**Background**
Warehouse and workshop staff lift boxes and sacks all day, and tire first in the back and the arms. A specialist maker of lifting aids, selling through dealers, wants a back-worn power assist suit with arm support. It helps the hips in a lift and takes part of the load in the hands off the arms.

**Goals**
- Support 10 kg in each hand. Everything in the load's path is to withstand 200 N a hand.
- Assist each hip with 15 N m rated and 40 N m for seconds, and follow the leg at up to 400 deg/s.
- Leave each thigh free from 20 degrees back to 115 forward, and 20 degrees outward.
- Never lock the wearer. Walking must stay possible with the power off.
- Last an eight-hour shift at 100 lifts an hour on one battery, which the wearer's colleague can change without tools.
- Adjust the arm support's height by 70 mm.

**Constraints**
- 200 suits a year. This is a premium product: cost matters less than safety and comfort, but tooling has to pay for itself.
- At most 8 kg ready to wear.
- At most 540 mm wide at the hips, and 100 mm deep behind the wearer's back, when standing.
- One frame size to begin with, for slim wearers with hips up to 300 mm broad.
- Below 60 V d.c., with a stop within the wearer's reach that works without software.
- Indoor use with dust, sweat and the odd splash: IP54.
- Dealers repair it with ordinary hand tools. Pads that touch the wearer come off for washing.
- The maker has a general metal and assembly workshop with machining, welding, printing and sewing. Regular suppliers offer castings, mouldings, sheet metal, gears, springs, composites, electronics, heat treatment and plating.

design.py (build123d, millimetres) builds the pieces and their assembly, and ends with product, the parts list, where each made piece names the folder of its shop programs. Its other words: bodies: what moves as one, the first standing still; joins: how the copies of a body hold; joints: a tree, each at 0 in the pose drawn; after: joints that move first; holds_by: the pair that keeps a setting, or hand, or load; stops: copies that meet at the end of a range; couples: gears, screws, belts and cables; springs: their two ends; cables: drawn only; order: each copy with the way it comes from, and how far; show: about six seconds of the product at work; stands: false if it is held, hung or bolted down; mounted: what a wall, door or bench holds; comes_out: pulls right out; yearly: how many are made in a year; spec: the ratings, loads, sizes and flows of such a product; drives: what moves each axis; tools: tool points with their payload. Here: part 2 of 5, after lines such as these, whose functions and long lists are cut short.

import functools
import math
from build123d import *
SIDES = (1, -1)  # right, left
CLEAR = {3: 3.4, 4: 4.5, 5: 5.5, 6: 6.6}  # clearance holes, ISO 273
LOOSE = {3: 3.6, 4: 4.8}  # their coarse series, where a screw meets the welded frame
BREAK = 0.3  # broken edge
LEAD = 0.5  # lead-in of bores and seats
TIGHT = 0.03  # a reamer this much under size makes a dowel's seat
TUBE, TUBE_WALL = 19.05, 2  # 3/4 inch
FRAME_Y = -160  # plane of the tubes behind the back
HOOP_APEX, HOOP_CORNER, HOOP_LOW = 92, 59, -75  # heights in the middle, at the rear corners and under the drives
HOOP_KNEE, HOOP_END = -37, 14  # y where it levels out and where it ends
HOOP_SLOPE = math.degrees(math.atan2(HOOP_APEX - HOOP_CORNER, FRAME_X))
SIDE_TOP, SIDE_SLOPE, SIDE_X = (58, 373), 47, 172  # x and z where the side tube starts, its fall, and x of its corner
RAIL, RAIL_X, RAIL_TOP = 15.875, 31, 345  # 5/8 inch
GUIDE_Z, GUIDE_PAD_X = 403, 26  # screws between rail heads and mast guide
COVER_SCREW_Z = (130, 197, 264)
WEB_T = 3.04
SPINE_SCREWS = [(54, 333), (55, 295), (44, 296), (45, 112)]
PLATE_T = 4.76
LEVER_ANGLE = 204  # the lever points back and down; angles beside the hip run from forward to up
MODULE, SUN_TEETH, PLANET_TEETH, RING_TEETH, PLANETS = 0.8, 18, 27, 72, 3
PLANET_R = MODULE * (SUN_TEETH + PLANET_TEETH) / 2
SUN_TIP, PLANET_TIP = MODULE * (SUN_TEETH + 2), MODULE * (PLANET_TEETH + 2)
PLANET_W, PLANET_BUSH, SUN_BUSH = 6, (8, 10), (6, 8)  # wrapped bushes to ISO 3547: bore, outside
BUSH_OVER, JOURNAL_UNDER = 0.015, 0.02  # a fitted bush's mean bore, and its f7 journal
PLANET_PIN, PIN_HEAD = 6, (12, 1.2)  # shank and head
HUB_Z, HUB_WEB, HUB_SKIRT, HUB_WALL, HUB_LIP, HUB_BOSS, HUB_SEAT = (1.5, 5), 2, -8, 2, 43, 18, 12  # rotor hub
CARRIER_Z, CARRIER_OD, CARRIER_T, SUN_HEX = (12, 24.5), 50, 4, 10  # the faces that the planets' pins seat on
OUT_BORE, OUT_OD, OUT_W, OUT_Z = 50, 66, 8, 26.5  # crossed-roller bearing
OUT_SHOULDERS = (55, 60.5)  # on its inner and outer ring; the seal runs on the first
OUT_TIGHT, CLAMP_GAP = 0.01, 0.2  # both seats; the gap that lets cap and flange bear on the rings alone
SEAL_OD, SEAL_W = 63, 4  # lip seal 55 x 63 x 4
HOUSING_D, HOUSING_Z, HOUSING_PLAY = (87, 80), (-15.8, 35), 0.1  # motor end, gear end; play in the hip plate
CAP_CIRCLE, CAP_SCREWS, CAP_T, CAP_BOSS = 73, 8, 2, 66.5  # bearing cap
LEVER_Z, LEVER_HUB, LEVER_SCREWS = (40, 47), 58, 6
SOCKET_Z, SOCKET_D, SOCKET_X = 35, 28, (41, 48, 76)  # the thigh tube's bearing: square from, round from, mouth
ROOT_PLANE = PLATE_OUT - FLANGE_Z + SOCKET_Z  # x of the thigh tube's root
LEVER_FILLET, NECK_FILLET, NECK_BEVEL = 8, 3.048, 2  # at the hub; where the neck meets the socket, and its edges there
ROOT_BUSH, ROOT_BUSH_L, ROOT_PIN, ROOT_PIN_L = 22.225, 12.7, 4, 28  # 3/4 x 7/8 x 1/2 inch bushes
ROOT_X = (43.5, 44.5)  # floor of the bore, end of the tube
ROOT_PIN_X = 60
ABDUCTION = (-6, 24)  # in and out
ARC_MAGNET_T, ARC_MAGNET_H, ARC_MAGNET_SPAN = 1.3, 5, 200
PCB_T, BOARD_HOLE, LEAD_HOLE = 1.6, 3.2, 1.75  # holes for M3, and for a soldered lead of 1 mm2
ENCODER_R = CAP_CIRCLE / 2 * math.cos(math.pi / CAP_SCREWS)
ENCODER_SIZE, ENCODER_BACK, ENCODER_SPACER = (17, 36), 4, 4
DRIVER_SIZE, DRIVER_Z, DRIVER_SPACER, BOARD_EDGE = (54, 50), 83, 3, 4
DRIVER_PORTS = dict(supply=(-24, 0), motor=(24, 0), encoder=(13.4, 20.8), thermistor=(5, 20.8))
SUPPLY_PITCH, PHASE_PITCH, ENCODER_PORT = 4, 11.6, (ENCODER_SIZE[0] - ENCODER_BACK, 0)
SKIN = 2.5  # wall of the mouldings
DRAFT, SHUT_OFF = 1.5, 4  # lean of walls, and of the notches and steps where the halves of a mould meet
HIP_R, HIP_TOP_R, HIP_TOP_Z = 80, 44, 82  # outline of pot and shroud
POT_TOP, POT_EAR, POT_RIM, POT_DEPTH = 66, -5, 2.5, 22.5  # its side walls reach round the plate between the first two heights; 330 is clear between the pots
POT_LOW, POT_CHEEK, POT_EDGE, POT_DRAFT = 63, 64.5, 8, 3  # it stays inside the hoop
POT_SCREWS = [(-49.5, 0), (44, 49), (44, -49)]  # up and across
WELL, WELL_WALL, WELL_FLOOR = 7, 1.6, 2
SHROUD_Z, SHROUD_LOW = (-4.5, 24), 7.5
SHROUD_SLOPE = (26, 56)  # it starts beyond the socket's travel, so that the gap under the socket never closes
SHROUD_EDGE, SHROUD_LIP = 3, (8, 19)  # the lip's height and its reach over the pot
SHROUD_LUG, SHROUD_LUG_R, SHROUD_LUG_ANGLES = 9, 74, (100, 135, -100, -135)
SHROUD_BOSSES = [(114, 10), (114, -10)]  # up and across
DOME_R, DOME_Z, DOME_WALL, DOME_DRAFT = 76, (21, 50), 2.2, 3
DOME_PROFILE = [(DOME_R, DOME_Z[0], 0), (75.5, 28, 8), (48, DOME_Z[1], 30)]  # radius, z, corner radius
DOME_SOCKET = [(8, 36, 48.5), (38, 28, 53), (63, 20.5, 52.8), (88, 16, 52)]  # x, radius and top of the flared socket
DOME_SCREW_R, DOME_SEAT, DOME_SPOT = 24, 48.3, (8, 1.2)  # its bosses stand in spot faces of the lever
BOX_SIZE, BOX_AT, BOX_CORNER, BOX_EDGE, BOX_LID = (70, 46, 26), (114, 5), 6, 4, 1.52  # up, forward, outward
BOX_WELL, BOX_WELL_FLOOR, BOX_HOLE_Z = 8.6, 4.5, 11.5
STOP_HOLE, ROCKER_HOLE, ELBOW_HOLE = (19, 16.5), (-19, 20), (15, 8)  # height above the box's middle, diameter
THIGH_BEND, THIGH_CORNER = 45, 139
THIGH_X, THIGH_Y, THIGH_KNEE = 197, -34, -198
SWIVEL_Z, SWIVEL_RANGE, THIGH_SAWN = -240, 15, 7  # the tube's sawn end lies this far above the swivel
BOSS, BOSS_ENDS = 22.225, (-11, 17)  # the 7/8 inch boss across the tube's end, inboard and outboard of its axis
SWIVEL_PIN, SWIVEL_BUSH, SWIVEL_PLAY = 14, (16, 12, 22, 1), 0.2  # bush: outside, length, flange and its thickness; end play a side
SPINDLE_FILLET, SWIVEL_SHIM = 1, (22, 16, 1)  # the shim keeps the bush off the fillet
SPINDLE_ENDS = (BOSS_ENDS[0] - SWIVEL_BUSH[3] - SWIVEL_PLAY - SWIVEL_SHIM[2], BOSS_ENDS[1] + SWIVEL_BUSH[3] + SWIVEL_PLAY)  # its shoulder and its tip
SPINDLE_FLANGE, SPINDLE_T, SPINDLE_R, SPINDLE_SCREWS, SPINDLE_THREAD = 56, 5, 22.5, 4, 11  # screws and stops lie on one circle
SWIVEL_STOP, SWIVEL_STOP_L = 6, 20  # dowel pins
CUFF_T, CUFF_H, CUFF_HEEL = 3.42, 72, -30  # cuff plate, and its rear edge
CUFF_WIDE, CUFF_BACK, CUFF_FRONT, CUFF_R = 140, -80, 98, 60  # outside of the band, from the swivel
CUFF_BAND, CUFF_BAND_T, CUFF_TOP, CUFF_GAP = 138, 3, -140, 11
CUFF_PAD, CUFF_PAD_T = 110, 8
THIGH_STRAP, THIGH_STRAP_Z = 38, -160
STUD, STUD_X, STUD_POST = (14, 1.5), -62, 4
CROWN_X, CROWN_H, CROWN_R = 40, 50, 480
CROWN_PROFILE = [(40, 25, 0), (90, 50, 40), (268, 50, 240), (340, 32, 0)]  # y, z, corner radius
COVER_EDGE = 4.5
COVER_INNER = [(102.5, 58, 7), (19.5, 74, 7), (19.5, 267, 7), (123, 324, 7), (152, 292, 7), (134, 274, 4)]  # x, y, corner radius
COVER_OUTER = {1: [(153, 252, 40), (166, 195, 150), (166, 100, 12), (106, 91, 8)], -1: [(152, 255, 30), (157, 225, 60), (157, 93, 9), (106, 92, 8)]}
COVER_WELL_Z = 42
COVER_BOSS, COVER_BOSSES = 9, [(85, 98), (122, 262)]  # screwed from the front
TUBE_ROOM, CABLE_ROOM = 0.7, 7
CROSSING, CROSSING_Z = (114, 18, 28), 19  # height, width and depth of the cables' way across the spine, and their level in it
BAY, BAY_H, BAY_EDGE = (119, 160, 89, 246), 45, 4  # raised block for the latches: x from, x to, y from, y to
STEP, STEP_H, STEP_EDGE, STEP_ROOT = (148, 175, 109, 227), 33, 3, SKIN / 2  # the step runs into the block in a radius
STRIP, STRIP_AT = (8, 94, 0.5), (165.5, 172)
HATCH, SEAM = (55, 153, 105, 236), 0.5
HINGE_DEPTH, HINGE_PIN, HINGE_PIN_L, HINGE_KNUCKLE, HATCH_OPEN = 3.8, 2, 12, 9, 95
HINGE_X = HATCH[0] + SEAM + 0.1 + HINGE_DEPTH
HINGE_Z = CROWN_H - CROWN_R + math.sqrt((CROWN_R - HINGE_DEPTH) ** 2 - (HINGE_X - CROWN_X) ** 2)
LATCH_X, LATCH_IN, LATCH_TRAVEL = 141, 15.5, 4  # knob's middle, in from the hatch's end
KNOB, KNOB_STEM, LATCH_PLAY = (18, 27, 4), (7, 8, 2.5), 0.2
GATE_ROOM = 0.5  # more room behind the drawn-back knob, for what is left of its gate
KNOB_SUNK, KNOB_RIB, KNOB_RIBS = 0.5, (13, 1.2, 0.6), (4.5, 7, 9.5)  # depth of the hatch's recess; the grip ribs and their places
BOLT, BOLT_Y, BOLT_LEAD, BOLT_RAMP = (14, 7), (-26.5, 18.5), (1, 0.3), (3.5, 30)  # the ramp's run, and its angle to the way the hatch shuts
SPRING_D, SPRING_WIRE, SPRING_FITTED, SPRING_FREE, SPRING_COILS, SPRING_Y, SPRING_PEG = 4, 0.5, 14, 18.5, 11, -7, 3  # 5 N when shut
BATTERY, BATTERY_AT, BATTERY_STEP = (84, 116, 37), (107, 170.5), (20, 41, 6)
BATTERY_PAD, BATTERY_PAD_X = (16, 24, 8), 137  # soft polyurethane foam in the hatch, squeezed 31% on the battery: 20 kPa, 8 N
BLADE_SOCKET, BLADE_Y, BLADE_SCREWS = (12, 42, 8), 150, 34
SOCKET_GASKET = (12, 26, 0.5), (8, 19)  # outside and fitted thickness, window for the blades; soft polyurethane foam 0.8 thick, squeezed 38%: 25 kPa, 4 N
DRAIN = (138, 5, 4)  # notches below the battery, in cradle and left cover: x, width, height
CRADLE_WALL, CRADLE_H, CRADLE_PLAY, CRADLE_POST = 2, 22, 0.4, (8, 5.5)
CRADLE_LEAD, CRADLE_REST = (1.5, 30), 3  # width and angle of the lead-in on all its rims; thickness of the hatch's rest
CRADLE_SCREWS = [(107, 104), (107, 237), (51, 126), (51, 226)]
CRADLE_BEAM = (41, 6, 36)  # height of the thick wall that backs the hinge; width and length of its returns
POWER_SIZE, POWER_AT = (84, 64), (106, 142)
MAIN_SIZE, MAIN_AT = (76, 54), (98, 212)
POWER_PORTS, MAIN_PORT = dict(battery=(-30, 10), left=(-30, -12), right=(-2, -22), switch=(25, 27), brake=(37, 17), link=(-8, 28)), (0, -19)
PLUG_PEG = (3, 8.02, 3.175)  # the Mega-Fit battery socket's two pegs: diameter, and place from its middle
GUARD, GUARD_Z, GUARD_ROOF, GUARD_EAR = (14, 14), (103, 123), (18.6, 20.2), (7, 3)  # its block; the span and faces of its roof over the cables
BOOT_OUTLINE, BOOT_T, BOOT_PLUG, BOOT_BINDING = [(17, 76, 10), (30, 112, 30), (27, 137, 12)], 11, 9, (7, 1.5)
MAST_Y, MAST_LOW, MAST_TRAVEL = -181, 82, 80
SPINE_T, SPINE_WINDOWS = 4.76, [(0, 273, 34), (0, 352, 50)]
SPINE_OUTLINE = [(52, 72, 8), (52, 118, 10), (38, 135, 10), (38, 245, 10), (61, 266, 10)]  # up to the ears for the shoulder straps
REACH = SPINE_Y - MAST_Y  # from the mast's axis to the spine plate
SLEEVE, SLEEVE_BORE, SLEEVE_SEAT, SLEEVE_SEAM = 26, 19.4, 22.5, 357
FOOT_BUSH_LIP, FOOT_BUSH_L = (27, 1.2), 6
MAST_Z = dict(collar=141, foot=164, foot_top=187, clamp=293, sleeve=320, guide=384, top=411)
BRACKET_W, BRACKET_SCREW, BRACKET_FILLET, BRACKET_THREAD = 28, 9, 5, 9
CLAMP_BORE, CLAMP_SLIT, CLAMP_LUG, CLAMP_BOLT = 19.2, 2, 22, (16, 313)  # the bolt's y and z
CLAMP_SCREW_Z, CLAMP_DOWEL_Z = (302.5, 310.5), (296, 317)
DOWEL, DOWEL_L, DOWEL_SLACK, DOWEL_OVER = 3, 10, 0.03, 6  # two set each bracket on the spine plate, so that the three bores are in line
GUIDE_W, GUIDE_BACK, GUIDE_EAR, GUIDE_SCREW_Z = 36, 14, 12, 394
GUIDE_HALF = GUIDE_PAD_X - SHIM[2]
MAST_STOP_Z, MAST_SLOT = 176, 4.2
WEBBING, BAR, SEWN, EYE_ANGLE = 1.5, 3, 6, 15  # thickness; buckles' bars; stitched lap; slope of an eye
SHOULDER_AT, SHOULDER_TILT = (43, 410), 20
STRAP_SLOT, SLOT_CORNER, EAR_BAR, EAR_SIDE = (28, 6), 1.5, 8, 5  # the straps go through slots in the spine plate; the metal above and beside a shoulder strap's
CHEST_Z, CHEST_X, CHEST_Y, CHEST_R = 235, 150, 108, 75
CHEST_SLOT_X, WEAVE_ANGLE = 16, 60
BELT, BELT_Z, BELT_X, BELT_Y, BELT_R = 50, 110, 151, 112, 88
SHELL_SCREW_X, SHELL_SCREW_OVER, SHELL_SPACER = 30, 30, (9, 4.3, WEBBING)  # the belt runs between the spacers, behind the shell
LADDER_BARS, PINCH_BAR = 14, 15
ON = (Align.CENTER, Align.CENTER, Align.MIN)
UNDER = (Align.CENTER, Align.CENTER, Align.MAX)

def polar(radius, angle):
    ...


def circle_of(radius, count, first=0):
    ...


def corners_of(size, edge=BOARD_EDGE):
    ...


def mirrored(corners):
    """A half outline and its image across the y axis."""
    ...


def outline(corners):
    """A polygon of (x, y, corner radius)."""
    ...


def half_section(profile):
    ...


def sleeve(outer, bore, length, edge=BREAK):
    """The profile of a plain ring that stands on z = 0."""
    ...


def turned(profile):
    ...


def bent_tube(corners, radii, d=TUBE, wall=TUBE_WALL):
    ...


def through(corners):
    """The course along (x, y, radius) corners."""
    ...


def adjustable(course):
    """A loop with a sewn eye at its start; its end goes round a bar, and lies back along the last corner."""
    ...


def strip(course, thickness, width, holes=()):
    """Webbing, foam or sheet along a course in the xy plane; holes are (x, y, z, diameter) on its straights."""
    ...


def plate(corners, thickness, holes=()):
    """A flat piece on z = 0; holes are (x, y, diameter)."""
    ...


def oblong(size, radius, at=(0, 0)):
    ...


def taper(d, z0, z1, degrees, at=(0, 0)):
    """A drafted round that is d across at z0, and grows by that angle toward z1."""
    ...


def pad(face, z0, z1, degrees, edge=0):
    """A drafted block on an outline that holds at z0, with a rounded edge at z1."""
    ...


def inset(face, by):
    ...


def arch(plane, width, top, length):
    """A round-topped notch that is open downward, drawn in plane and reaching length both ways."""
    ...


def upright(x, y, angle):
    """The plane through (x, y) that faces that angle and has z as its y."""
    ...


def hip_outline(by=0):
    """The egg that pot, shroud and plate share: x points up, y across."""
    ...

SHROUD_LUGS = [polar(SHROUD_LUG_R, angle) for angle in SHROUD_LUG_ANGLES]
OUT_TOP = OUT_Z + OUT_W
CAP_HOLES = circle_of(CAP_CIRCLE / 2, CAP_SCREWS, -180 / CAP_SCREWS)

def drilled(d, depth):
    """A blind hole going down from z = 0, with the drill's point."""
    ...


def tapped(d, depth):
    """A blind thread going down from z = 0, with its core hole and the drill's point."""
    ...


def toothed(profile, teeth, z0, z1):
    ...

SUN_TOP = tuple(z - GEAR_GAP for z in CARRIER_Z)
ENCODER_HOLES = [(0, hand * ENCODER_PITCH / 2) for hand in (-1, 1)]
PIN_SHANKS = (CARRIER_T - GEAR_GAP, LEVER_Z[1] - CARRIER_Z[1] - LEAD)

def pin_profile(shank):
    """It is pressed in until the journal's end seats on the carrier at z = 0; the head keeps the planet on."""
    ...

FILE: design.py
def make_first_planet_pin():
    return turned(pin_profile(PIN_SHANKS[0]))


def make_second_planet_pin():
    return turned(pin_profile(PIN_SHANKS[1]))


PIN_HOLES, PIN_SEAT = circle_of(PLANET_R, PLANETS), PLANET_PIN - TIGHT
CARRIER_PROFILE = sleeve(CARRIER_OD, SUN_HEX - 0.2, CARRIER_T, 0)
CARRIER_PROFILE[0][:] = [(*p, BREAK) for p in CARRIER_PROFILE[0]]


def make_first_carrier():
    with BuildPart() as carrier:
        revolve(half_section(CARRIER_PROFILE), Axis.Z)
        with BuildSketch():
            RegularPolygon(SUN_HEX / 2, 6, major_radius=False)
        extrude(amount=CARRIER_T, mode=Mode.SUBTRACT)
        with Locations(*PIN_HOLES):
            Hole(PIN_SEAT / 2)
    return carrier.part


SUN_STUB, NOSE_D, NOSE_END = HUB_SEAT - 0.2, SUN_BUSH[0] - JOURNAL_UNDER, CARRIER_Z[1] + PLANET_W + 0.5
SUN_PROFILE = ([(SUN_STUB, CARRIER_Z[0], 0.8), (SUN_STUB, CARRIER_Z[0] + CARRIER_T), (SUN_TIP - 0.02, CARRIER_Z[0] + CARRIER_T), (SUN_TIP - 0.02, SUN_TOP[1], BREAK),
                (NOSE_D, SUN_TOP[1]), (NOSE_D, NOSE_END, LEAD)], [(0, CARRIER_Z[0]), (0, NOSE_END)])
SUN_FLATS = SUN_HEX + 0.04  # tight in the carrier


def make_second_sun():
    with BuildPart() as sun:
        add(toothed(SUN_PROFILE, SUN_TEETH, CARRIER_Z[0] + CARRIER_T, SUN_TOP[1]))
        with BuildSketch(Plane.XY.offset(CARRIER_Z[0])):
            Circle(SUN_TIP / 2)
            RegularPolygon(SUN_FLATS / 2, 6, major_radius=False, mode=Mode.SUBTRACT)
        extrude(amount=CARRIER_T, mode=Mode.SUBTRACT)
    return sun.part


OUTPUT_TOP = OUT_TOP - CLAMP_GAP
OUTPUT_PROFILE = ([(OUT_SHOULDERS[0], CARRIER_Z[1], BREAK), (OUT_SHOULDERS[0], OUT_Z), (OUT_BORE + OUT_TIGHT, OUT_Z), (OUT_BORE + OUT_TIGHT, OUTPUT_TOP, LEAD)], [(SUN_BUSH[1], CARRIER_Z[1], BREAK), (SUN_BUSH[1], OUTPUT_TOP, BREAK)])
LEVER_HOLES = circle_of(PLANET_R, LEVER_SCREWS, 180 / LEVER_SCREWS)
DOWEL_SLIP = PLANET_PIN + 0.03  # the second planets' pins are also the dowels of flange and lever


def make_output_carrier():
    with BuildPart() as carrier:
        revolve(half_section(OUTPUT_PROFILE), Axis.Z)
        for spots, d in ((PIN_HOLES, PIN_SEAT), (LEVER_HOLES, 5)):
            with Locations(*spots):
                Hole(d / 2)
    return carrier.part


OUTPUT_FLANGE_PROFILE = sleeve(OUT_SHOULDERS[0], 0, LEVER_Z[0] - OUT_TOP, LEAD)


def make_output_flange():
    with BuildPart() as flange:
        revolve(half_section(OUTPUT_FLANGE_PROFILE), Axis.Z)
        for spots, d in ((PIN_HOLES, DOWEL_SLIP), (LEVER_HOLES, CLEAR[5])):
            with Locations(*spots):
                Hole(d / 2)
    return flange.part


CAP_UNDER, CAP_TOP = HOUSING_Z[1] + CLAMP_GAP, LEVER_Z[0] - 0.5
CAP_FACE = CAP_UNDER + CAP_T
CAP_PROFILE = ([(OUT_OD - 0.05, OUT_TOP, BREAK), (OUT_OD - 0.05, CAP_UNDER), (HOUSING_D[1], CAP_UNDER), (HOUSING_D[1], CAP_FACE, BREAK), (CAP_BOSS, CAP_FACE), (CAP_BOSS, CAP_TOP, BREAK)],
               [(OUT_SHOULDERS[1], OUT_TOP), (OUT_SHOULDERS[1], CAP_TOP - SEAL_W), (SEAL_OD, CAP_TOP - SEAL_W), (SEAL_OD, CAP_TOP, LEAD)])


def make_bearing_cap():
    with BuildPart() as cap:
        revolve(half_section(CAP_PROFILE), Axis.Z)
        with Locations(*CAP_HOLES):
            Hole(CLEAR[3] / 2)
    return cap.part


DOME_HOLES = [polar(DOME_SCREW_R, angle) for angle in (60, 180, 300)]
ROOT_SLOT = (SOCKET_D * math.sin(math.radians(ABDUCTION[1] - ABDUCTION[0]) / 2 + math.asin(ROOT_PIN / SOCKET_D)), ROOT_PIN + 0.3)
SOCKET = Plane((0, 0, SOCKET_Z), x_dir=(0, 1, 0), z_dir=(1, 0, 0))
LEVER_SINK, CUFF_SINK = 11.2, 9  # ISO 10642 M5 and M4


def lever_outline():
    with BuildSketch() as sketch:
        Circle(LEVER_HUB / 2)
        Rectangle(SOCKET_X[2], SOCKET_D, align=(Align.MIN, Align.CENTER))
        fillet(sketch.vertices().filter_by(lambda v: 0 < v.X < LEVER_HUB / 2), LEVER_FILLET)
    return sketch.sketch


def socket_block():
    """The section at the socket's foot, which the stops strike: square toward the drive, and running into the round on top."""
    half, top = SOCKET_D / 2, LEVER_Z[1] - NECK_BEVEL - SOCKET_Z
    x, y = polar(half, 2 * math.degrees(math.atan2(top, half)))
    with BuildSketch() as sketch:
        with BuildLine():
            Polyline((-x, y), (-half, top), (-half, -half), (half, -half), (half, top), (x, y))
            ThreePointArc((x, y), (0, half), (-x, y))
        make_face()
    return SOCKET.offset(SOCKET_X[0] - NECK_FILLET) * sketch.sketch


def make_lever():
    with BuildPart() as lever:
        extrude(lever_outline().moved(Pos(0, 0, LEVER_Z[0])), amount=LEVER_Z[1] - LEVER_Z[0])
        with Locations(SOCKET.offset(SOCKET_X[0] - NECK_FILLET)):
            Box(2 * SOCKET_D, 2 * SOCKET_D, SOCKET_X[2], align=ON, mode=Mode.SUBTRACT)
        extrude(socket_block(), amount=SOCKET_X[1] - SOCKET_X[0] + NECK_FILLET, dir=(1, 0, 0))
        with BuildSketch(Plane.XZ):  # both faces of the neck run into the socket's foot in a radius
            with Locations((0, LEVER_Z[0] - SOCKET_D / 2), (0, LEVER_Z[1] + SOCKET_D / 2)):
                RectangleRounded(2 * SOCKET_X[0], SOCKET_D, NECK_FILLET)
        extrude(amount=SOCKET_D, both=True, mode=Mode.SUBTRACT)
        with Locations(SOCKET.offset(SOCKET_X[1])):
            Cylinder(SOCKET_D / 2, SOCKET_X[2] - SOCKET_X[1], align=ON)
        with Locations(SOCKET.offset(SOCKET_X[2])):
            CounterSinkHole(ROOT_BUSH / 2, ROOT_BUSH / 2 + LEAD, SOCKET_X[2] - ROOT_X[0], 90)
        with BuildSketch(Plane.XY.offset(SOCKET_Z)):
            with Locations((ROOT_PIN_X, 0)):
                SlotOverall(*ROOT_SLOT, rotation=90)
        extrude(amount=SOCKET_D, both=True, mode=Mode.SUBTRACT)
        with Locations(*[(x, y, LEVER_Z[1]) for x, y in LEVER_HOLES]):
            CounterSinkHole(CLEAR[5] / 2, LEVER_SINK / 2, counter_sink_angle=90)
        with Locations(*[(x, y, LEVER_Z[1]) for x, y in DOME_HOLES]):
            CounterBoreHole(3 / 2, DOME_SPOT[0] / 2, DOME_SPOT[1])
        with Locations(*PIN_HOLES):
            Hole(DOWEL_SLIP / 2)
    return lever.part


def encoder_outline():
    """The chip sits at the origin; the hollow edge clears the lever's magnet."""
    with BuildSketch() as sketch:
        with Locations((ENCODER_SIZE[0] / 2 - ENCODER_BACK, 0)):
            RectangleRounded(*ENCODER_SIZE, 2)
        with Locations((-ENCODER_R, 0)):
            Circle(LEVER_HUB / 2 + ARC_MAGNET_T + 0.6, mode=Mode.SUBTRACT)
    return sketch.sketch


def make_encoder_board():
    with BuildPart() as board:
        extrude(encoder_outline(), amount=PCB_T)
        with Locations(*ENCODER_HOLES):
            Hole(BOARD_HOLE / 2)
    return board.part


def circuit_board(size, wires=(), pegs=()):
    return plate(oblong(size, 2), PCB_T, [(*p, BOARD_HOLE) for p in corners_of(size)] + [(*p, LEAD_HOLE) for p in wires] + [(*p, PLUG_PEG[0]) for p in pegs])


SUPPLY_PADS = [(DRIVER_PORTS["supply"][0], k * SUPPLY_PITCH) for k in range(-2, 3)]
PHASE_PADS = [(DRIVER_PORTS["motor"][0], k * PHASE_PITCH) for k in (1, 0, -1)]


def make_driver_board():
    return circuit_board(DRIVER_SIZE, SUPPLY_PADS + PHASE_PADS)


def make_power_board():
    return circuit_board(POWER_SIZE, pegs=[(POWER_PORTS["battery"][0] + hand * PLUG_PEG[1], POWER_PORTS["battery"][1] - PLUG_PEG[2]) for hand in SIDES])


def make_main_board():
    return circuit_board(MAIN_SIZE)


# ================================================================ hip covers; each *_body(wall) is the outside less that wall
POT_SEAT = POT_RIM + PLATE_T  # the pot's z runs inward from the rim of its ears; here it lies on the plate
POT_H = POT_SEAT + POT_DEPTH


@functools.cache
def pot_body(wall=0):
    cheek = math.degrees(math.atan2(HOOP_CORNER - HOOP_LOW, FRAME_Y - HOOP_KNEE))  # square to the hoop
    with BuildSketch() as rim:
        add(hip_outline())
        for angle, distance in ((0, POT_TOP), (180, POT_LOW), (cheek, POT_CHEEK), (-cheek, POT_CHEEK)):
            with Locations(Rot(0, 0, angle) * Pos(distance, 0)):
                Rectangle(2 * HIP_R, 4 * HIP_R, align=(Align.MIN, Align.CENTER), mode=Mode.SUBTRACT)
        fillet(rim.vertices().filter_by(lambda v: v.X < POT_EAR), 3 * POT_EDGE)
        fillet(rim.vertices().group_by(Axis.X)[-1], POT_EDGE + 3)
    return pad(inset(rim.sketch, wall), 0, POT_H - wall, POT_DRAFT, POT_EDGE - wall)


def pot_notches():
    """Where the hip plate comes out: the whole lower half and the top."""
    lower = [(-2 * HIP_R, -2 * HIP_R, 0), (POT_EAR, -2 * HIP_R, 0), (POT_EAR, 2 * HIP_R, 0), (-2 * HIP_R, 2 * HIP_R, 0)]
    upper = [(POT_TOP - 1.5 * POT_EDGE, -HIP_R, 0), (2 * HIP_R, -HIP_R, 0), (2 * HIP_R, HIP_R, 0), (POT_TOP - 1.5 * POT_EDGE, HIP_R, 0)]
    return [pad(outline(corners), -1, POT_SEAT, POT_DRAFT) for corners in (lower, upper)]


def pot_wells():
    return [taper(WELL, POT_SEAT + WELL_FLOOR, POT_H + 1, 1, at) for at in POT_SCREWS]


def make_hip_pot():
    with BuildPart() as pot:
        add(pot_body())
        add(pot_body(SKIN), mode=Mode.SUBTRACT)
        add([taper(WELL + 2 * WELL_WALL, POT_SEAT, POT_H - 1, 1, at) for at in POT_SCREWS])
        add(pot_notches() + pot_wells(), mode=Mode.SUBTRACT)
        with Locations(*POT_SCREWS):
            Hole(CLEAR[3] / 2)
    return pot.part


@functools.cache
def shroud_body(wall=0):
    return pad(hip_outline(wall), SHROUD_Z[0] - SHROUD_LIP[1], SHROUD_Z[1] - wall, 0.6, SHROUD_EDGE - wall)


def shroud_side_view(corners):
    with BuildPart() as block:
        with BuildSketch(Plane.XZ):
            Polygon(*corners, align=None)
        extrude(amount=1.2 * HIP_R, both=True)
    return block.part


def shroud_under():
    """All below its stepped rim: on the plate, over the pot's ear, the lip, and round the plate's edge."""
    low, lip, ear = SHROUD_Z[0] - SHROUD_LIP[1], POT_TOP + 0.5, POT_RIM + 0.2
    lean = lambda z: (z - low - 1) * math.tan(math.radians(SHUT_OFF))
    return shroud_side_view([(-1.2 * HIP_R, low - 20), (2 * HIP_R, low - 20), (2 * HIP_R, SHROUD_Z[0]), (lip + SHROUD_LIP[0], SHROUD_Z[0]), (lip + SHROUD_LIP[0] - lean(SHROUD_Z[0]), low + 1), (lip + lean(ear), low + 1),
                             (lip, ear), (POT_EAR - 0.6, ear), (POT_EAR - 1, 0), (-1.2 * HIP_R, 0)])


def shroud_over():
    """All above its sloping edge, which the lever's socket passes."""
    return shroud_side_view([(-1.2 * HIP_R, SHROUD_LOW), (SHROUD_SLOPE[0], SHROUD_LOW), (SHROUD_SLOPE[1], SHROUD_Z[1] + 0.1), (SHROUD_SLOPE[1], 2 * SHROUD_Z[1]), (-1.2 * HIP_R, 2 * SHROUD_Z[1])])


def shroud_opening():
    return taper(2 * DOME_R + 1.4, SHROUD_LOW + 1, 2 * SHROUD_Z[1], 0.6)


def make_hip_shroud():
    with BuildPart() as shroud:
        add(shroud_body())
        add([shroud_body(SKIN), shroud_under(), shroud_opening()], mode=Mode.SUBTRACT)
        add([taper(SHROUD_LUG, 0, SHROUD_LOW, 1, at) for at in SHROUD_LUGS] + [taper(SHROUD_LUG - 1, 0, SHROUD_Z[1] - 1, 1, at) for at in SHROUD_BOSSES])
        add(shroud_over(), mode=Mode.SUBTRACT)
        add([taper(CLEAR[4], SHROUD_Z[1] + 1, -1, 0.6, at) for at in SHROUD_BOSSES] + [taper(CLEAR[4], SHROUD_LOW + 1, -1, 0.6, at) for at in SHROUD_LUGS], mode=Mode.SUBTRACT)
    return shroud.part


@functools.cache
def dome_body(wall=0):
    low, under = DOME_Z[0], DOME_Z[0] - DOME_R
    with BuildPart() as dome:
        with BuildSketch(Plane.XZ):
            add(inset(outline(mirrored([(DOME_R, under, 0), *DOME_PROFILE])), wall))
            with Locations((0, low)):
                Rectangle(2 * DOME_R, DOME_R, align=(Align.MIN, Align.MIN), mode=Mode.INTERSECT)
        revolve(axis=Axis.Z)
        for x, radius, ridge in DOME_SOCKET:  # the flared socket, open toward the plate
            centre, (y, z) = ridge - radius, polar(radius - wall, max(DOME_DRAFT, math.degrees(math.asin((low + 2 - ridge + radius) / radius))))
            foot = y + (centre + z - low) * math.tan(math.radians(DOME_DRAFT))
            with BuildSketch(Plane.YZ.offset(x + (0.5 if wall else 0))):
                with BuildLine():
                    Polyline((-y, centre + z), (-foot, low), (foot, low), (y, centre + z))
                    ThreePointArc((y, centre + z), (0, ridge - wall), (-y, centre + z))
                make_face()
        loft()
    return dome.part


def dome_wells():
    return [taper(WELL - 0.6, DOME_SEAT, DOME_Z[1] + 1, 2, at) for at in DOME_HOLES]


def make_hip_dome():
    with BuildPart() as dome:
        add(dome_body())
        add(dome_body(DOME_WALL), mode=Mode.SUBTRACT)
        add([taper(DOME_SPOT[0] - 0.4, LEVER_Z[1] - DOME_SPOT[1], DOME_SEAT + 0.3, 2, at) for at in DOME_HOLES])
        add(dome_wells(), mode=Mode.SUBTRACT)
        with Locations(*DOME_HOLES):
            Hole(CLEAR[3] / 2)
    return dome.part


# The switch box's x points up and its y to the rear.
BOX_SCREWS = [(x - BOX_AT[0], y + BOX_AT[1]) for x, y in SHROUD_BOSSES]


def box_face(hand, x):
    """The plane of the box's front (-1) or rear (1) wall at a hole."""
    return Plane((x, hand * (BOX_SIZE[1] / 2 - BOX_HOLE_Z * math.tan(math.radians(1))), BOX_HOLE_Z), x_dir=(1, 0, 0), z_dir=(0, hand, math.tan(math.radians(1))))


BOX_HOLES = [(box_face(hand, x), d) for hand, (x, d) in ((-1, STOP_HOLE), (-1, ROCKER_HOLE), (1, ELBOW_HOLE))]


def box_body(wall=0):
    return pad(outline(oblong([v - 2 * wall for v in BOX_SIZE[:2]], BOX_CORNER - wall)), 0, BOX_SIZE[2] - wall, 1, BOX_EDGE - wall)


def box_wells():
    return [taper(BOX_WELL, BOX_WELL_FLOOR, BOX_SIZE[2] + 1, 1, at) for at in BOX_SCREWS]


def switch_box_moulding():
    with BuildPart() as box:
        add(box_body())
        add(box_body(DOME_WALL), mode=Mode.SUBTRACT)
        add([taper(BOX_WELL + 2 * WELL_WALL, 0, BOX_SIZE[2] - 1, 1, at) for at in BOX_SCREWS])
        add(box_wells(), mode=Mode.SUBTRACT)
        with Locations(*BOX_SCREWS):
            Hole(CLEAR[4] / 2)
    return box.part


def make_switch_box():
    with BuildPart() as box:
        add(switch_box_moulding())
        for face, d in BOX_HOLES:
            with Locations(face):
                Cylinder(d / 2, 2 * SKIN + 1, mode=Mode.SUBTRACT)
    return box.part


LID_OUTLINE = oblong(BOX_SIZE, BOX_CORNER)


def make_switch_lid():
    return plate(LID_OUTLINE, BOX_LID, [(*p, CLEAR[4]) for p in BOX_SCREWS])


# ================================================================ thigh
def thigh_path(side):
    x = side * ROOT_PLANE
    return [(x, *polar(ROOT_X[1], LEVER_ANGLE)), (x, *polar(THIGH_CORNER, LEVER_ANGLE)), (side * THIGH_X, THIGH_Y, THIGH_KNEE), (side * THIGH_X, THIGH_Y, SWIVEL_Z + THIGH_SAWN)]

def root_pin_plane(side):
    """On the tube's axis, facing along the pin; it leans so that the slot gives more travel out than in."""
    lean, down = polar(1, sum(ABDUCTION) / 2), polar(1, LEVER_ANGLE + 90)
    return Plane((side * ROOT_PLANE, *polar(ROOT_PIN_X, LEVER_ANGLE)), z_dir=(side * lean[0], lean[1] * down[0], lean[1] * down[1]))


def swivel_plane(side):
    """Facing outward, with y up the tube."""
    return Plane((side * THIGH_X, THIGH_Y, SWIVEL_Z), x_dir=(0, side, 0), z_dir=(side, 0, 0))


def thigh_tube(side):
    with BuildPart() as tube:
        add(bent_tube(thigh_path(side), THIGH_BEND))
        for plane, d in ((root_pin_plane(side), ROOT_PIN), (swivel_plane(side), BOSS)):
            with Locations(plane):
                Cylinder(d / 2, TUBE + 2, mode=Mode.SUBTRACT)
    return tube.part


def make_right_thigh_tube():
    return thigh_tube(1)


def make_left_thigh_tube():
    return thigh_tube(-1)


BOSS_PROFILE = ([(BOSS, z, BREAK) for z in BOSS_ENDS], [(SWIVEL_BUSH[0], z, LEAD) for z in BOSS_ENDS])


def make_swivel_boss():
    return turned(BOSS_PROFILE)


def round_thigh(out):
    """The four corners of a loop that lies this far outside the band's outer face; x = 0 is that face, y = 0 the swivel."""
    x0, x1, y0, y1 = out, -CUFF_WIDE - out, CUFF_BACK - out, CUFF_FRONT + out
    return [(x, y, CUFF_R + out) for x, y in ((x0, y1), (x1, y1), (x1, y0), (x0, y0))]


SWIVEL_STOPS = [polar(SPINDLE_R, 90 - hand * (SWIVEL_RANGE + math.degrees(math.asin((TUBE + SWIVEL_STOP) / 2 / SPINDLE_R)))) for hand in SIDES]
SPINDLE_HOLES, SPINDLE_L, SPINDLE_D = circle_of(SPINDLE_R, SPINDLE_SCREWS), SPINDLE_T + SPINDLE_ENDS[1] - SPINDLE_ENDS[0], SWIVEL_PIN - 0.04
SPINDLE_PROFILE = ([(SPINDLE_FLANGE, 0, BREAK), (SPINDLE_FLANGE, SPINDLE_T, LEAD), (SPINDLE_D, SPINDLE_T), (SPINDLE_D, SPINDLE_L, LEAD)],
                   [(0, 0), (0, SPINDLE_L - SPINDLE_THREAD - 3), (5, SPINDLE_L - SPINDLE_THREAD - 1.5), (5, SPINDLE_L - SPINDLE_THREAD), (6, SPINDLE_L - SPINDLE_THREAD), (6, SPINDLE_L)])


def make_swivel_spindle():
    """It carries the cuff, which pushes on the thigh 92 mm beside the tube."""
    with BuildPart() as spindle:
        revolve(half_section(SPINDLE_PROFILE), Axis.Z)
        fillet(spindle.edges().filter_by(GeomType.CIRCLE).filter_by(lambda e: abs(2 * e.radius - SPINDLE_D) < 0.01).sort_by(Axis.Z)[0], SPINDLE_FILLET)
        for spots, d in ((SPINDLE_HOLES, 4), (SWIVEL_STOPS, SWIVEL_STOP - TIGHT)):
            with Locations(*spots):
                Hole(d / 2)
    return spindle.part


CUFF_PLATE = dict(course=through([(CUFF_T / 2, CUFF_HEEL, 0), round_thigh(CUFF_T / 2)[0], (CUFF_R - CUFF_WIDE + 2, CUFF_FRONT + CUFF_T / 2, 0)]), thickness=CUFF_T, width=CUFF_H)
CUFF_BAND_STRIP = dict(course=through([(-CUFF_BAND_T / 2, CUFF_GAP - 3, 0), *round_thigh(-CUFF_BAND_T / 2), (-CUFF_BAND_T / 2, -CUFF_GAP, 0)]), thickness=CUFF_BAND_T, width=CUFF_BAND)
PAD_IN = -CUFF_BAND_T - CUFF_PAD_T / 2
CUFF_PAD_STRIP = dict(course=through([(PAD_IN, CUFF_GAP, 0), *round_thigh(PAD_IN)[:2], (-CUFF_WIDE - PAD_IN, CUFF_GAP, 0)]), thickness=CUFF_PAD_T, width=CUFF_PAD)
CUFF_BUCKLE_Y = (CUFF_BACK + CUFF_FRONT) / 2
THIGH_STRAP_STRIP = dict(course=adjustable(through([(WEBBING / 2, CUFF_BUCKLE_Y + LADDER_BARS / 2, 0), *round_thigh(WEBBING / 2), (WEBBING / 2, CUFF_BUCKLE_Y - LADDER_BARS / 2, 0)])),
                         thickness=WEBBING, width=THIGH_STRAP, holes=[(STUD_X, CUFF_BACK - WEBBING / 2, 0, STUD_POST)])


def make_cuff_plate():
    with BuildPart() as piece:
        add(strip(**CUFF_PLATE))
        with Locations(*[Plane((0, y, z), z_dir=(-1, 0, 0)) for y, z in SPINDLE_HOLES]):
            CounterSinkHole(CLEAR[4] / 2, CUFF_SINK / 2, 2 * CUFF_T, 90)
    return piece.part


def make_cuff_band():
    return strip(**CUFF_BAND_STRIP)


def make_cuff_pad():
    return strip(**CUFF_PAD_STRIP)


def make_thigh_strap():
    return strip(**THIGH_STRAP_STRIP)


# ================================================================ rear covers
def crown(side, wall):
    with BuildPart() as barrel:
        with BuildSketch(Plane.YZ.offset(side * CROWN_X)):
            add(inset(outline([(CROWN_PROFILE[0][0], -2 * CROWN_H, 0), *CROWN_PROFILE, (CROWN_PROFILE[-1][0], -2 * CROWN_H, 0)]), wall))
        revolve(axis=Axis((side * CROWN_X, 0, CROWN_H - CROWN_R), (0, 1, 0)), revolution_arc=40)
    return barrel.part.rotate(Axis((side * CROWN_X, 0, CROWN_H - CROWN_R), (0, 1, 0)), -20)


def left_block(limits, height, edge, wall):
    x0, x1, y0, y1 = limits
    return pad(outline(oblong((x1 - x0 - 2 * wall, y1 - y0 - 2 * wall), edge + 3 - wall, (-(x0 + x1) / 2, (y0 + y1) / 2))), 0, height - wall, DRAFT, edge - wall)


def latch_bay(wall):
    with BuildPart() as bay:
        add(left_block(BAY, BAY_H, BAY_EDGE, wall))
        add(left_block(STEP, STEP_H, STEP_EDGE, wall))
        fillet(bay.edges().filter_by(lambda e: abs(e.center().X + BAY[1] - wall) < 1 and 1 < e.center().Z < STEP_H and STEP[2] - 1 < e.center().Y < STEP[3] + 1), STEP_ROOT + wall)
    return bay.part


@functools.cache
def cover_body(side, wall=0):
    with BuildPart() as body:
        add(pad(inset(outline([(side * x, y, r) for x, y, r in COVER_INNER + COVER_OUTER[side]]), wall), 0, CROWN_H + 2, DRAFT))
        add(crown(side, wall), mode=Mode.INTERSECT)
        fillet(body.edges().filter_by(lambda e: e.bounding_box().min.Z > 1 and sum(f.bounding_box().min.Z < 1 for f in body.faces() if e in f.edges()) == 1), COVER_EDGE - wall)
        if side < 0:
            add(latch_bay(wall))
    return body.part


def crown_height(x):
    return CROWN_H - CROWN_R + math.sqrt(CROWN_R ** 2 - (x - CROWN_X) ** 2)


def hoop_height(x):
    return HOOP_APEX - x * math.tan(math.radians(HOOP_SLOPE))


def cover_ways(side):
    """Plane, width, top and reach of the notches for the hoop with its cable, the side tube, the left cover's drain, the rail with its gusset, and the cables that cross the spine."""
    wide, high = TUBE + 2 * TUBE_ROOM, TUBE + TUBE_ROOM
    facing = lambda x, y, angle: upright(side * x, y, angle if side > 0 else 180 - angle)
    on_side_tube = lambda run: Vector(SIDE_TOP) + Vector(polar(run, -SIDE_SLOPE))
    inner, tab = COVER_INNER[1][0], COVER_INNER[0][0]
    return [(facing(inner, hoop_height(inner), -HOOP_SLOPE), wide, high, 6),
            (facing(tab + 4, hoop_height(tab + 4) + CABLE_ROOM / 2, -HOOP_SLOPE), wide + CABLE_ROOM, high + CABLE_ROOM / 2, 11),
            (facing(*tuple(on_side_tube(107))[:2], -SIDE_SLOPE), wide, high, 36),
            *[(facing(BAY[1] + 4, BAY[3], -65), wide, high / 2, 14)] * (side < 0),
            *[(facing(DRAIN[0], BAY[2], 90), *DRAIN[1:], 4)] * (side < 0),
            (facing(RAIL_X + 1, COVER_INNER[2][1] + 4, 90), RAIL + 2 * TUBE_ROOM + 2, high - 1, 14),
            (facing(inner, CROSSING[0], 0), *CROSSING[1:], 6)]


CROSSING_CABLES = [(3.5, 7), (-4, 6)]  # height above the way's middle and diameter: battery, left hip


def make_cable_grommet():
    """A rubber wall that fills a cover's way across the spine and grips both cables; it is slit, so that the cover lifts off them."""
    with BuildPart() as grommet:
        add(arch(Plane.XY.offset(SKIN / 2), *CROSSING[1:], SKIN / 2))
        split(bisect_by=Plane.XZ, keep=Keep.BOTTOM)
        for x, d in CROSSING_CABLES:
            with Locations((x, CROSSING_Z)):
                Hole(d / 2 - 0.1)
                Box(1, 2 * CROSSING_Z, 3 * SKIN, align=(Align.CENTER, Align.MAX, Align.CENTER), mode=Mode.SUBTRACT)
    return grommet.part


GUARD_SCREWS = [(side * (GUARD[0] + GUARD_EAR[0]) / 2, GUARD_Z[1] + GUARD[1] / 2) for side in SIDES]


def make_cable_guard():
    """A roof between the crossing cables and the sliding mast; it stands on the spine plate."""
    with BuildPart() as guard:
        with BuildSketch(Plane.YZ):
            top = GUARD_Z[1] + GUARD[1]
            Polygon((GUARD_Z[0], GUARD_ROOF[0]), (GUARD_Z[1], GUARD_ROOF[0]), (GUARD_Z[1], -WEB_T), (top, -WEB_T), (top, GUARD_ROOF[1]), (GUARD_Z[0], GUARD_ROOF[1]), align=None)
        extrude(amount=GUARD[0] / 2, both=True)
        with Locations((0, GUARD_SCREWS[0][1], -WEB_T)):
            Box(GUARD[0] + 2 * GUARD_EAR[0] + 2, GUARD[1], GUARD_EAR[1], align=ON)
        with Locations(*GUARD_SCREWS):
            Hole(CLEAR[3] / 2)
    return guard.part


def cover_wells(side):
    return [taper(WELL, COVER_WELL_Z, CROWN_H + 1, DRAFT, (side * RAIL_X, y)) for y in COVER_SCREW_Z]


def hatch_window(by=0, degrees=0):
    """The hatch's outline less by, from under the wall up."""
    x0, x1, y0, y1 = HATCH
    return pad(outline(oblong((x1 - x0 - 2 * by, y1 - y0 - 2 * by), 1.5 - by, (-(x0 + x1) / 2, (y0 + y1) / 2))), BAY_H - 2 * SKIN - 1, CROWN_H + 2, degrees)


INSERT, INSERT_L = 5, 6  # brass insert M4


def rear_cover(side):
    with BuildPart() as cover:
        add(cover_body(side))
        add(cover_body(side, SKIN), mode=Mode.SUBTRACT)
        add([taper(WELL + 2 * WELL_WALL, COVER_WELL_Z - SKIN, CROWN_H - SKIN + 0.8, DRAFT, (side * RAIL_X, y)) for y in COVER_SCREW_Z])
        for x, y in COVER_BOSSES:
            at = (side * x, y)
            add(taper(COVER_BOSS, 0, crown_height(x) - SKIN + 1, 0.6, at) & cover_body(side, SKIN / 2))
            add([Solid.make_cylinder(INSERT / 2, INSERT_L + 1, Plane((*at, 0))), taper(INSERT - 0.2, INSERT_L, crown_height(x) - 2 * SKIN, -0.6, at)], mode=Mode.SUBTRACT)
        add([arch(*notch) for notch in cover_ways(side)] + cover_wells(side), mode=Mode.SUBTRACT)
        with Locations(*[(side * RAIL_X, y, COVER_WELL_Z) for y in COVER_SCREW_Z]):
            Cylinder(LOOSE[3] / 2, 3 * SKIN, mode=Mode.SUBTRACT)
        if side < 0:
            add(hatch_window(), mode=Mode.SUBTRACT)
    return cover.part


def make_right_cover():
    return rear_cover(1)


def make_left_cover():
    return rear_cover(-1)


# A latch's y points the way it locks, and its z = 0 is the hatch's face.
LATCHES = [Pos(-LATCH_X, HATCH[3] - LATCH_IN, BAY_H), Pos(-LATCH_X, HATCH[2] + LATCH_IN, BAY_H) * Rot(0, 0, 180)]
BOLT_TOP = -SKIN - LATCH_PLAY
SPRING_Z = BOLT_TOP - SPRING_D / 2 - 0.2
HINGE_ENDS, HINGE_HOLE = (HATCH[2] + SEAM, HATCH[3] - SEAM), HINGE_PIN + 0.05
HATCH_RIBS, HATCH_RIB, HATCH_RIB_X, HATCH_RIB_GAP = (150, 191), (24, 1.4), 114, 1  # they catch the battery in a knock


def knob_recess():
    return pad(outline(oblong((KNOB[0] + 2 * SEAM, KNOB[1] + LATCH_TRAVEL + SEAM + GATE_ROOM), 4, (0, -(LATCH_TRAVEL + GATE_ROOM) / 2))), -KNOB_SUNK, 1, -10)


def hatch_moulding():
    hinge = Plane((-HINGE_X, 0, HINGE_Z), x_dir=(1, 0, 0), z_dir=(0, 1, 0))
    with BuildPart() as hatch:
        add(cover_body(-1))
        add(cover_body(-1, SKIN), mode=Mode.SUBTRACT)
        add(hatch_window(SEAM), mode=Mode.INTERSECT)
        with BuildSketch(hinge):  # a round nose along the hinge
            Rectangle(3 * HINGE_DEPTH, 3 * HINGE_DEPTH, align=(Align.MIN, Align.CENTER))
            Circle(HINGE_DEPTH - 0.05, mode=Mode.SUBTRACT)
        extrude(amount=HATCH[3] + 1, mode=Mode.SUBTRACT)
        for y in (HINGE_ENDS[0], HINGE_ENDS[1] - HINGE_KNUCKLE):
            with Locations(hinge.offset(y)):
                Cylinder(HINGE_DEPTH - 1, HINGE_KNUCKLE, align=ON)
                Box(2 * (HINGE_DEPTH - 1), HINGE_DEPTH / 2, HINGE_KNUCKLE, align=(Align.CENTER, Align.MAX, Align.MIN))
        for y in HATCH_RIBS:
            add(pad(outline(oblong(HATCH_RIB, 0, (-HATCH_RIB_X, y))), BATTERY[2] + HATCH_RIB_GAP, CROWN_H, -0.6) & cover_body(-1, SKIN / 2))
        for latch in LATCHES:
            with Locations(latch * Pos(0, -LATCH_TRAVEL / 2, 0)):
                Box(KNOB_STEM[0] + 2 * LATCH_PLAY, KNOB_STEM[1] + LATCH_TRAVEL + 0.1, 3 * SKIN, mode=Mode.SUBTRACT)
            with Locations(latch):
                add(knob_recess(), mode=Mode.SUBTRACT)
                add(pad(outline(oblong((SPRING_D - 0.4, SPRING_PEG), 0, (0, SPRING_Y - SPRING_FITTED - SPRING_PEG / 2))), SPRING_Z - SPRING_D / 2 + 0.2, -SKIN / 2, -0.6))
    return hatch.part


def make_hatch():
    with BuildPart() as hatch:
        add(hatch_moulding())
        with Locations(*[(-HINGE_X, y, HINGE_Z) for y in HINGE_ENDS]):
            Cylinder(HINGE_HOLE / 2, HINGE_PIN_L + 2, rotation=(90, 0, 0), mode=Mode.SUBTRACT)
    return hatch.part


KNOB_PILOT, KNOB_EDGE = 2.3, 2


def make_latch_knob():
    with BuildPart() as knob:
        add(pad(outline(oblong(KNOB, 4)), -KNOB_SUNK, KNOB[2], 5, KNOB_EDGE))
        add([pad(outline(oblong(KNOB_RIB, 0.5, (0, y))), KNOB[2], KNOB[2] + KNOB_RIB[2], 10) for y in KNOB_RIBS])
        Box(*KNOB_STEM[:2], KNOB_STEM[2] - BOLT_TOP, align=UNDER)
        with Locations((0, 0, KNOB[2] / 2)):
            Cylinder(KNOB_PILOT / 2, 4 * KNOB[2], align=UNDER, mode=Mode.SUBTRACT)
    return knob.part


def make_latch_bolt():
    with BuildPart() as bolt:
        with Locations((0, sum(BOLT_Y) / 2, BOLT_TOP)):
            Box(BOLT[0], BOLT_Y[1] - BOLT_Y[0], BOLT[1], align=UNDER)
        with BuildSketch(Plane.YZ):  # a ramp that rides over the cover's edge as the hatch shuts, and a lead-in under that edge
            with Locations((BOLT_Y[1], BOLT_TOP - BOLT[1])):
                Polygon((0, 0), (0, BOLT_RAMP[0] / math.tan(math.radians(BOLT_RAMP[1]))), (-BOLT_RAMP[0], 0), align=None)
            with Locations((BOLT_Y[1], BOLT_TOP)):
                Polygon((0, 0), (-BOLT_LEAD[0], 0), (0, -BOLT_LEAD[1]), align=None)
        extrude(amount=BOLT[0], both=True, mode=Mode.SUBTRACT)
        with Locations((0, 0, BOLT_TOP)):
            Box(KNOB_STEM[0] + LATCH_PLAY, KNOB_STEM[1] + LATCH_PLAY, KNOB_STEM[2], align=UNDER, mode=Mode.SUBTRACT)
            Hole(CLEAR[3] / 2 - 0.1)
        with Locations((0, SPRING_Y, BOLT_TOP)):
            Box(SPRING_D + 2 * LATCH_PLAY, SPRING_FITTED + SPRING_PEG + 0.5, SPRING_D + 2 * LATCH_PLAY, align=(Align.CENTER, Align.MAX, Align.MAX), mode=Mode.SUBTRACT)
    return bolt.part


def make_latch_spring():
    return turned(sleeve(SPRING_D, SPRING_D - 2 * SPRING_WIRE, SPRING_FITTED, 0))


def make_battery_pad():
    return plate(oblong(BATTERY_PAD, 2), BATTERY_PAD[2])


def make_socket_gasket():
    """Between the battery socket and the pack, round the blades."""
    size, window = SOCKET_GASKET
    with BuildPart() as gasket:
        add(plate(oblong(size, 1), size[2]))
        Box(*window, 3 * size[2], mode=Mode.SUBTRACT)
    return gasket.part


STRIP_OUTLINE = oblong(STRIP, 1)


def make_edge_strip():
    return plate(STRIP_OUTLINE, STRIP[2])


CRADLE_EAR, CRADLE_WAY = (9, 3), (12, 8, 16)


def make_battery_cradle():
    room = [v + 2 * CRADLE_PLAY for v in BATTERY[:2]]
    centre, outer = (-BATTERY_AT[0], BATTERY_AT[1]), [v + 2 * CRADLE_WALL for v in room]
    rise = CRADLE_LEAD[0] / math.tan(math.radians(CRADLE_LEAD[1]))
    lead_in = lambda rim: pad(outline(oblong(room, 2, centre)), rim - rise, rim + rise, -CRADLE_LEAD[1])
    with BuildPart() as cradle:
        with BuildSketch():
            with Locations(centre):
                RectangleRounded(*outer, 4)
        extrude(amount=CRADLE_H)
        add(lead_in(CRADLE_H), mode=Mode.SUBTRACT)
        with BuildSketch():
            for x, y in CRADLE_SCREWS:
                with Locations((-x, y)):
                    RectangleRounded(CRADLE_EAR[0] + 4, CRADLE_EAR[0] + 5, 2)
        extrude(amount=CRADLE_EAR[1])
        with Locations((-HINGE_X - 1, centre[1], 0)):
            Box(CRADLE_POST[0], HATCH[3] - HATCH[2], CRADLE_BEAM[0], align=ON)
        for hand, y in ((-1, HATCH[2]), (1, HATCH[3])):  # posts with open seats for the hinge pins, which the cover closes
            with Locations((-HINGE_X - 1, y + hand * CRADLE_POST[1] / 2, 0)):
                Box(*CRADLE_POST, HINGE_Z + HINGE_PIN / 2, align=ON)
            with Locations((-HINGE_X - CRADLE_BEAM[2] / 2, centre[1] + hand * (room[1] + CRADLE_BEAM[1]) / 2, 0)):
                Box(CRADLE_BEAM[2], CRADLE_BEAM[1], CRADLE_BEAM[0], align=ON)
            with BuildSketch(Plane((-HINGE_X, y, HINGE_Z + 1), x_dir=(0, 0, 1), z_dir=(0, hand, 0))):
                SlotCenterToCenter(2, HINGE_PIN + LATCH_PLAY)
            extrude(amount=CRADLE_POST[1], mode=Mode.SUBTRACT)
        with Locations((centre[0] - (room[0] + CRADLE_REST) / 2, centre[1], 0)):  # the shut hatch lies on this
            Box(CRADLE_REST, BATTERY_STEP[0], BAY_H - SKIN, align=ON)
        add(lead_in(CRADLE_BEAM[0]), mode=Mode.SUBTRACT)
        with BuildSketch():
            with Locations(centre):
                RectangleRounded(*room, 2)
        extrude(amount=CROWN_H, mode=Mode.SUBTRACT)
        with BuildSketch(upright(-HINGE_X - 1, BLADE_Y, 0)):  # a gabled way for the battery's cable
            wide, eaves, ridge = CRADLE_WAY
            Polygon((-wide / 2, 0), (wide / 2, 0), (wide / 2, eaves), (0, ridge), (-wide / 2, eaves), align=None)
        extrude(amount=CRADLE_POST[0], both=True, mode=Mode.SUBTRACT)
        with Locations((-DRAIN[0], centre[1] - room[1] / 2, 0)):
            Box(DRAIN[1], 4 * CRADLE_WALL, 2 * DRAIN[2], mode=Mode.SUBTRACT)
        with Locations(*[(-x, y) for x, y in CRADLE_SCREWS]):
            Hole(CLEAR[3] / 2)
    return cradle.part


BOOT_Z = CROWN_H - 0.2


def make_mast_boot():
    with BuildPart() as boot:
        add(pad(outline(mirrored(BOOT_OUTLINE)), BOOT_Z, BOOT_Z + BOOT_T, 8, 4))
        add(pad(inset(outline(mirrored(BOOT_OUTLINE)), BOOT_BINDING[0] + 2), BOOT_Z + BOOT_T - BOOT_BINDING[1], BOOT_Z + BOOT_T + 1, -30), mode=Mode.SUBTRACT)  # its bound rim stands proud
        low, high = BOOT_OUTLINE[0][1] + 22, BOOT_OUTLINE[-1][1] - 3
        add(pad(outline(oblong((2 * COVER_INNER[1][0] + 2, high - low), 3, (0, (low + high) / 2))), BOOT_Z, BOOT_Z - BOOT_PLUG, DRAFT))  # wedged between the covers
    return boot.part


# ================================================================ mast and yoke; a bracket's z = 0 is its lower face, its y points to the spine plate
SHELL_HOLES = [(side * SHELL_SCREW_X, BELT_Z + hand * SHELL_SCREW_OVER) for side in SIDES for hand in SIDES]
SPINE_THREADS = [(side * x, z, 4) for side in SIDES for x, z in SPINE_SCREWS] + [(*p, 4) for p in SHELL_HOLES] + [(*p, 3) for p in GUARD_SCREWS]
CLAMP_X = -BRACKET_SCREW + 1.5
FOOT_SCREWS, FOOT_DOWELS = ([(side * BRACKET_SCREW, z) for side in SIDES] for z in (MAST_STOP_Z, MAST_STOP_Z + DOWEL_OVER + 1))
CLAMP_SCREWS, CLAMP_DOWELS = ([(CLAMP_X, z) for z in heights] for heights in (CLAMP_SCREW_Z, CLAMP_DOWEL_Z))
GUIDE_SCREWS, GUIDE_DOWELS = ([(side * x, z) for side in SIDES] for x, z in ((BRACKET_SCREW, GUIDE_SCREW_Z), (GUIDE_W / 2, GUIDE_SCREW_Z - DOWEL_OVER)))
BRACKET_SCREWS, BRACKET_DOWELS, DOWEL_DEPTH = FOOT_SCREWS + CLAMP_SCREWS + GUIDE_SCREWS, FOOT_DOWELS + CLAMP_DOWELS + GUIDE_DOWELS, DOWEL_L - SPINE_T + 1
SPINE_HOLES = [(*p, CLEAR[4]) for p in [*BRACKET_SCREWS, (0, MAST_STOP_Z)]] + [(*p, DOWEL - TIGHT) for p in BRACKET_DOWELS]


def on_ear(across, along):
    """From the middle of the right shoulder strap's slot, across and along the strap."""
    return tuple(Vector(SHOULDER_AT) + Vector(polar(across, -SHOULDER_TILT)) + Vector(polar(along, 90 - SHOULDER_TILT)))[:2]


STRAP_SLOTS = [place for side in SIDES for place in (Pos(side * SHOULDER_AT[0], SHOULDER_AT[1]) * Rot(0, 0, -side * SHOULDER_TILT), Pos(side * CHEST_SLOT_X, CHEST_Z) * Rot(0, 0, 90))]


def make_spine_plate():
    ears = [(*on_ear(hand * (STRAP_SLOT[0] / 2 + EAR_SIDE), STRAP_SLOT[1] / 2 + EAR_BAR), EAR_SIDE) for hand in SIDES]
    with BuildPart() as piece:
        add(plate(mirrored(SPINE_OUTLINE + ears), SPINE_T, SPINE_HOLES + SPINE_WINDOWS + SPINE_THREADS))
        with BuildSketch():
            with Locations(*STRAP_SLOTS):
                RectangleRounded(*STRAP_SLOT, SLOT_CORNER)
        extrude(amount=SPINE_T, mode=Mode.SUBTRACT)
    return piece.part


def foot_outline():
    with BuildSketch() as sketch:
        Circle(SLEEVE / 2)
        add(outline(mirrored([(BRACKET_SCREW, 0, 0), (BRACKET_SCREW, REACH - 18, BRACKET_FILLET), (BRACKET_W / 2, REACH - 12, 2), (BRACKET_W / 2, REACH, 0)])))
        fillet(sketch.vertices().filter_by(lambda v: abs(math.hypot(v.X, v.Y) - SLEEVE / 2) < 0.01 and v.Y > 1), BRACKET_FILLET)
    return sketch.sketch


def clamp_outline():
    with BuildSketch() as sketch:
        Circle(SLEEVE / 2)
        half = SLEEVE / 2
        add(outline([(half, 0, 0), (half, CLAMP_LUG, 1), (-CLAMP_SLIT / 2, CLAMP_LUG, BRACKET_FILLET), (-CLAMP_SLIT / 2, REACH, 0), (-half, REACH, 0), (-half, 0, 0)]))
    return sketch.sketch


def guide_outline():
    ear = FRAME_Y - MAST_Y - GUIDE_EAR / 2
    return outline(mirrored([(GUIDE_W / 2, -GUIDE_BACK, 1.5), (GUIDE_W / 2, ear, BRACKET_FILLET - 1), (GUIDE_HALF, ear, 1), (GUIDE_HALF, REACH, 0)]))


def bracket(shape, low, high, bore, screws, dowels):
    with BuildPart() as piece:
        extrude(shape, amount=high - low)
        for plane in (Plane.XY.offset(high - low), Plane((0, 0, 0), z_dir=(0, 0, -1))):
            with Locations(plane):
                CounterSinkHole(bore / 2, bore / 2 + BREAK, counter_sink_angle=90)
        for places, hole in ((screws, tapped(4, BRACKET_THREAD)), (dowels, drilled(DOWEL + DOWEL_SLACK, DOWEL_DEPTH))):
            with Locations(*[Plane((x, REACH, z - low), z_dir=(0, 1, 0)) for x, z in places]):
                add(hole, mode=Mode.SUBTRACT)
    return piece.part


def make_mast_foot():
    with BuildPart() as foot:
        add(bracket(foot_outline(), MAST_Z["foot"], MAST_Z["foot_top"], SLEEVE_SEAT, FOOT_SCREWS, FOOT_DOWELS))
        with Locations(Plane((0, 0, MAST_STOP_Z - MAST_Z["foot"]), z_dir=(0, 1, 0))):
            Cylinder(4 / 2, REACH, align=ON, mode=Mode.SUBTRACT)
    return foot.part


def make_mast_clamp():
    with BuildPart() as clamp:
        add(bracket(clamp_outline(), MAST_Z["clamp"], MAST_Z["sleeve"], CLAMP_BORE, CLAMP_SCREWS, CLAMP_DOWELS))
        Box(CLAMP_SLIT, REACH, 3 * SLEEVE, align=(Align.CENTER, Align.MIN, Align.CENTER), mode=Mode.SUBTRACT)
        with Locations(Plane((0, CLAMP_BOLT[0], CLAMP_BOLT[1] - MAST_Z["clamp"]), z_dir=(1, 0, 0))):
            Cylinder(CLEAR[4] / 2, SLEEVE, align=ON, mode=Mode.SUBTRACT)
            Cylinder(4 / 2, SLEEVE, align=UNDER, mode=Mode.SUBTRACT)
    return clamp.part


GUIDE_THREAD = 12


def make_mast_guide():
    with BuildPart() as guide:
        add(bracket(guide_outline(), MAST_Z["guide"], MAST_Z["top"], SLEEVE_SEAT, GUIDE_SCREWS, GUIDE_DOWELS))
        with Locations(*[Plane((side * GUIDE_HALF, FRAME_Y - MAST_Y, GUIDE_Z - MAST_Z["guide"]), z_dir=(side, 0, 0)) for side in SIDES]):
            add(tapped(4, GUIDE_THREAD), mode=Mode.SUBTRACT)
    return guide.part


def sleeve_profile(low, shoulder, high):
    return ([(SLEEVE, 0, LEAD), (SLEEVE, shoulder - low, BREAK), (SLEEVE_SEAT + 0.06, shoulder - low), (SLEEVE_SEAT + 0.06, high - low, LEAD)], [(SLEEVE_BORE, 0, LEAD), (SLEEVE_BORE, high - low, LEAD)])


FOOT_SLEEVE_PROFILE = sleeve_profile(MAST_Z["collar"], MAST_Z["foot"], MAST_Z["foot_top"] - FOOT_BUSH_L - BREAK)
FOOT_BUSH_PROFILE = ([(SLEEVE_SEAT + 0.06, -FOOT_BUSH_L, LEAD), (SLEEVE_SEAT + 0.06, 0), (FOOT_BUSH_LIP[0], 0), (*FOOT_BUSH_LIP, BREAK)], [(SLEEVE_BORE, -FOOT_BUSH_L, BREAK), (SLEEVE_BORE, FOOT_BUSH_LIP[1], 1)])
MAST_SLEEVE_PROFILE = sleeve_profile(MAST_Z["sleeve"], MAST_Z["guide"], MAST_Z["top"])
SEAM_GROOVE = (SLEEVE - 1, 1.1)


def make_foot_sleeve():
    with BuildPart() as piece:
        revolve(half_section(FOOT_SLEEVE_PROFILE), Axis.Z)
        with Locations(Plane((0, 0, MAST_STOP_Z - MAST_Z["collar"]), z_dir=(0, 1, 0))):
            Cylinder(CLEAR[4] / 2, SLEEVE, align=ON, mode=Mode.SUBTRACT)
    return piece.part


def make_foot_bush():
    return turned(FOOT_BUSH_PROFILE)
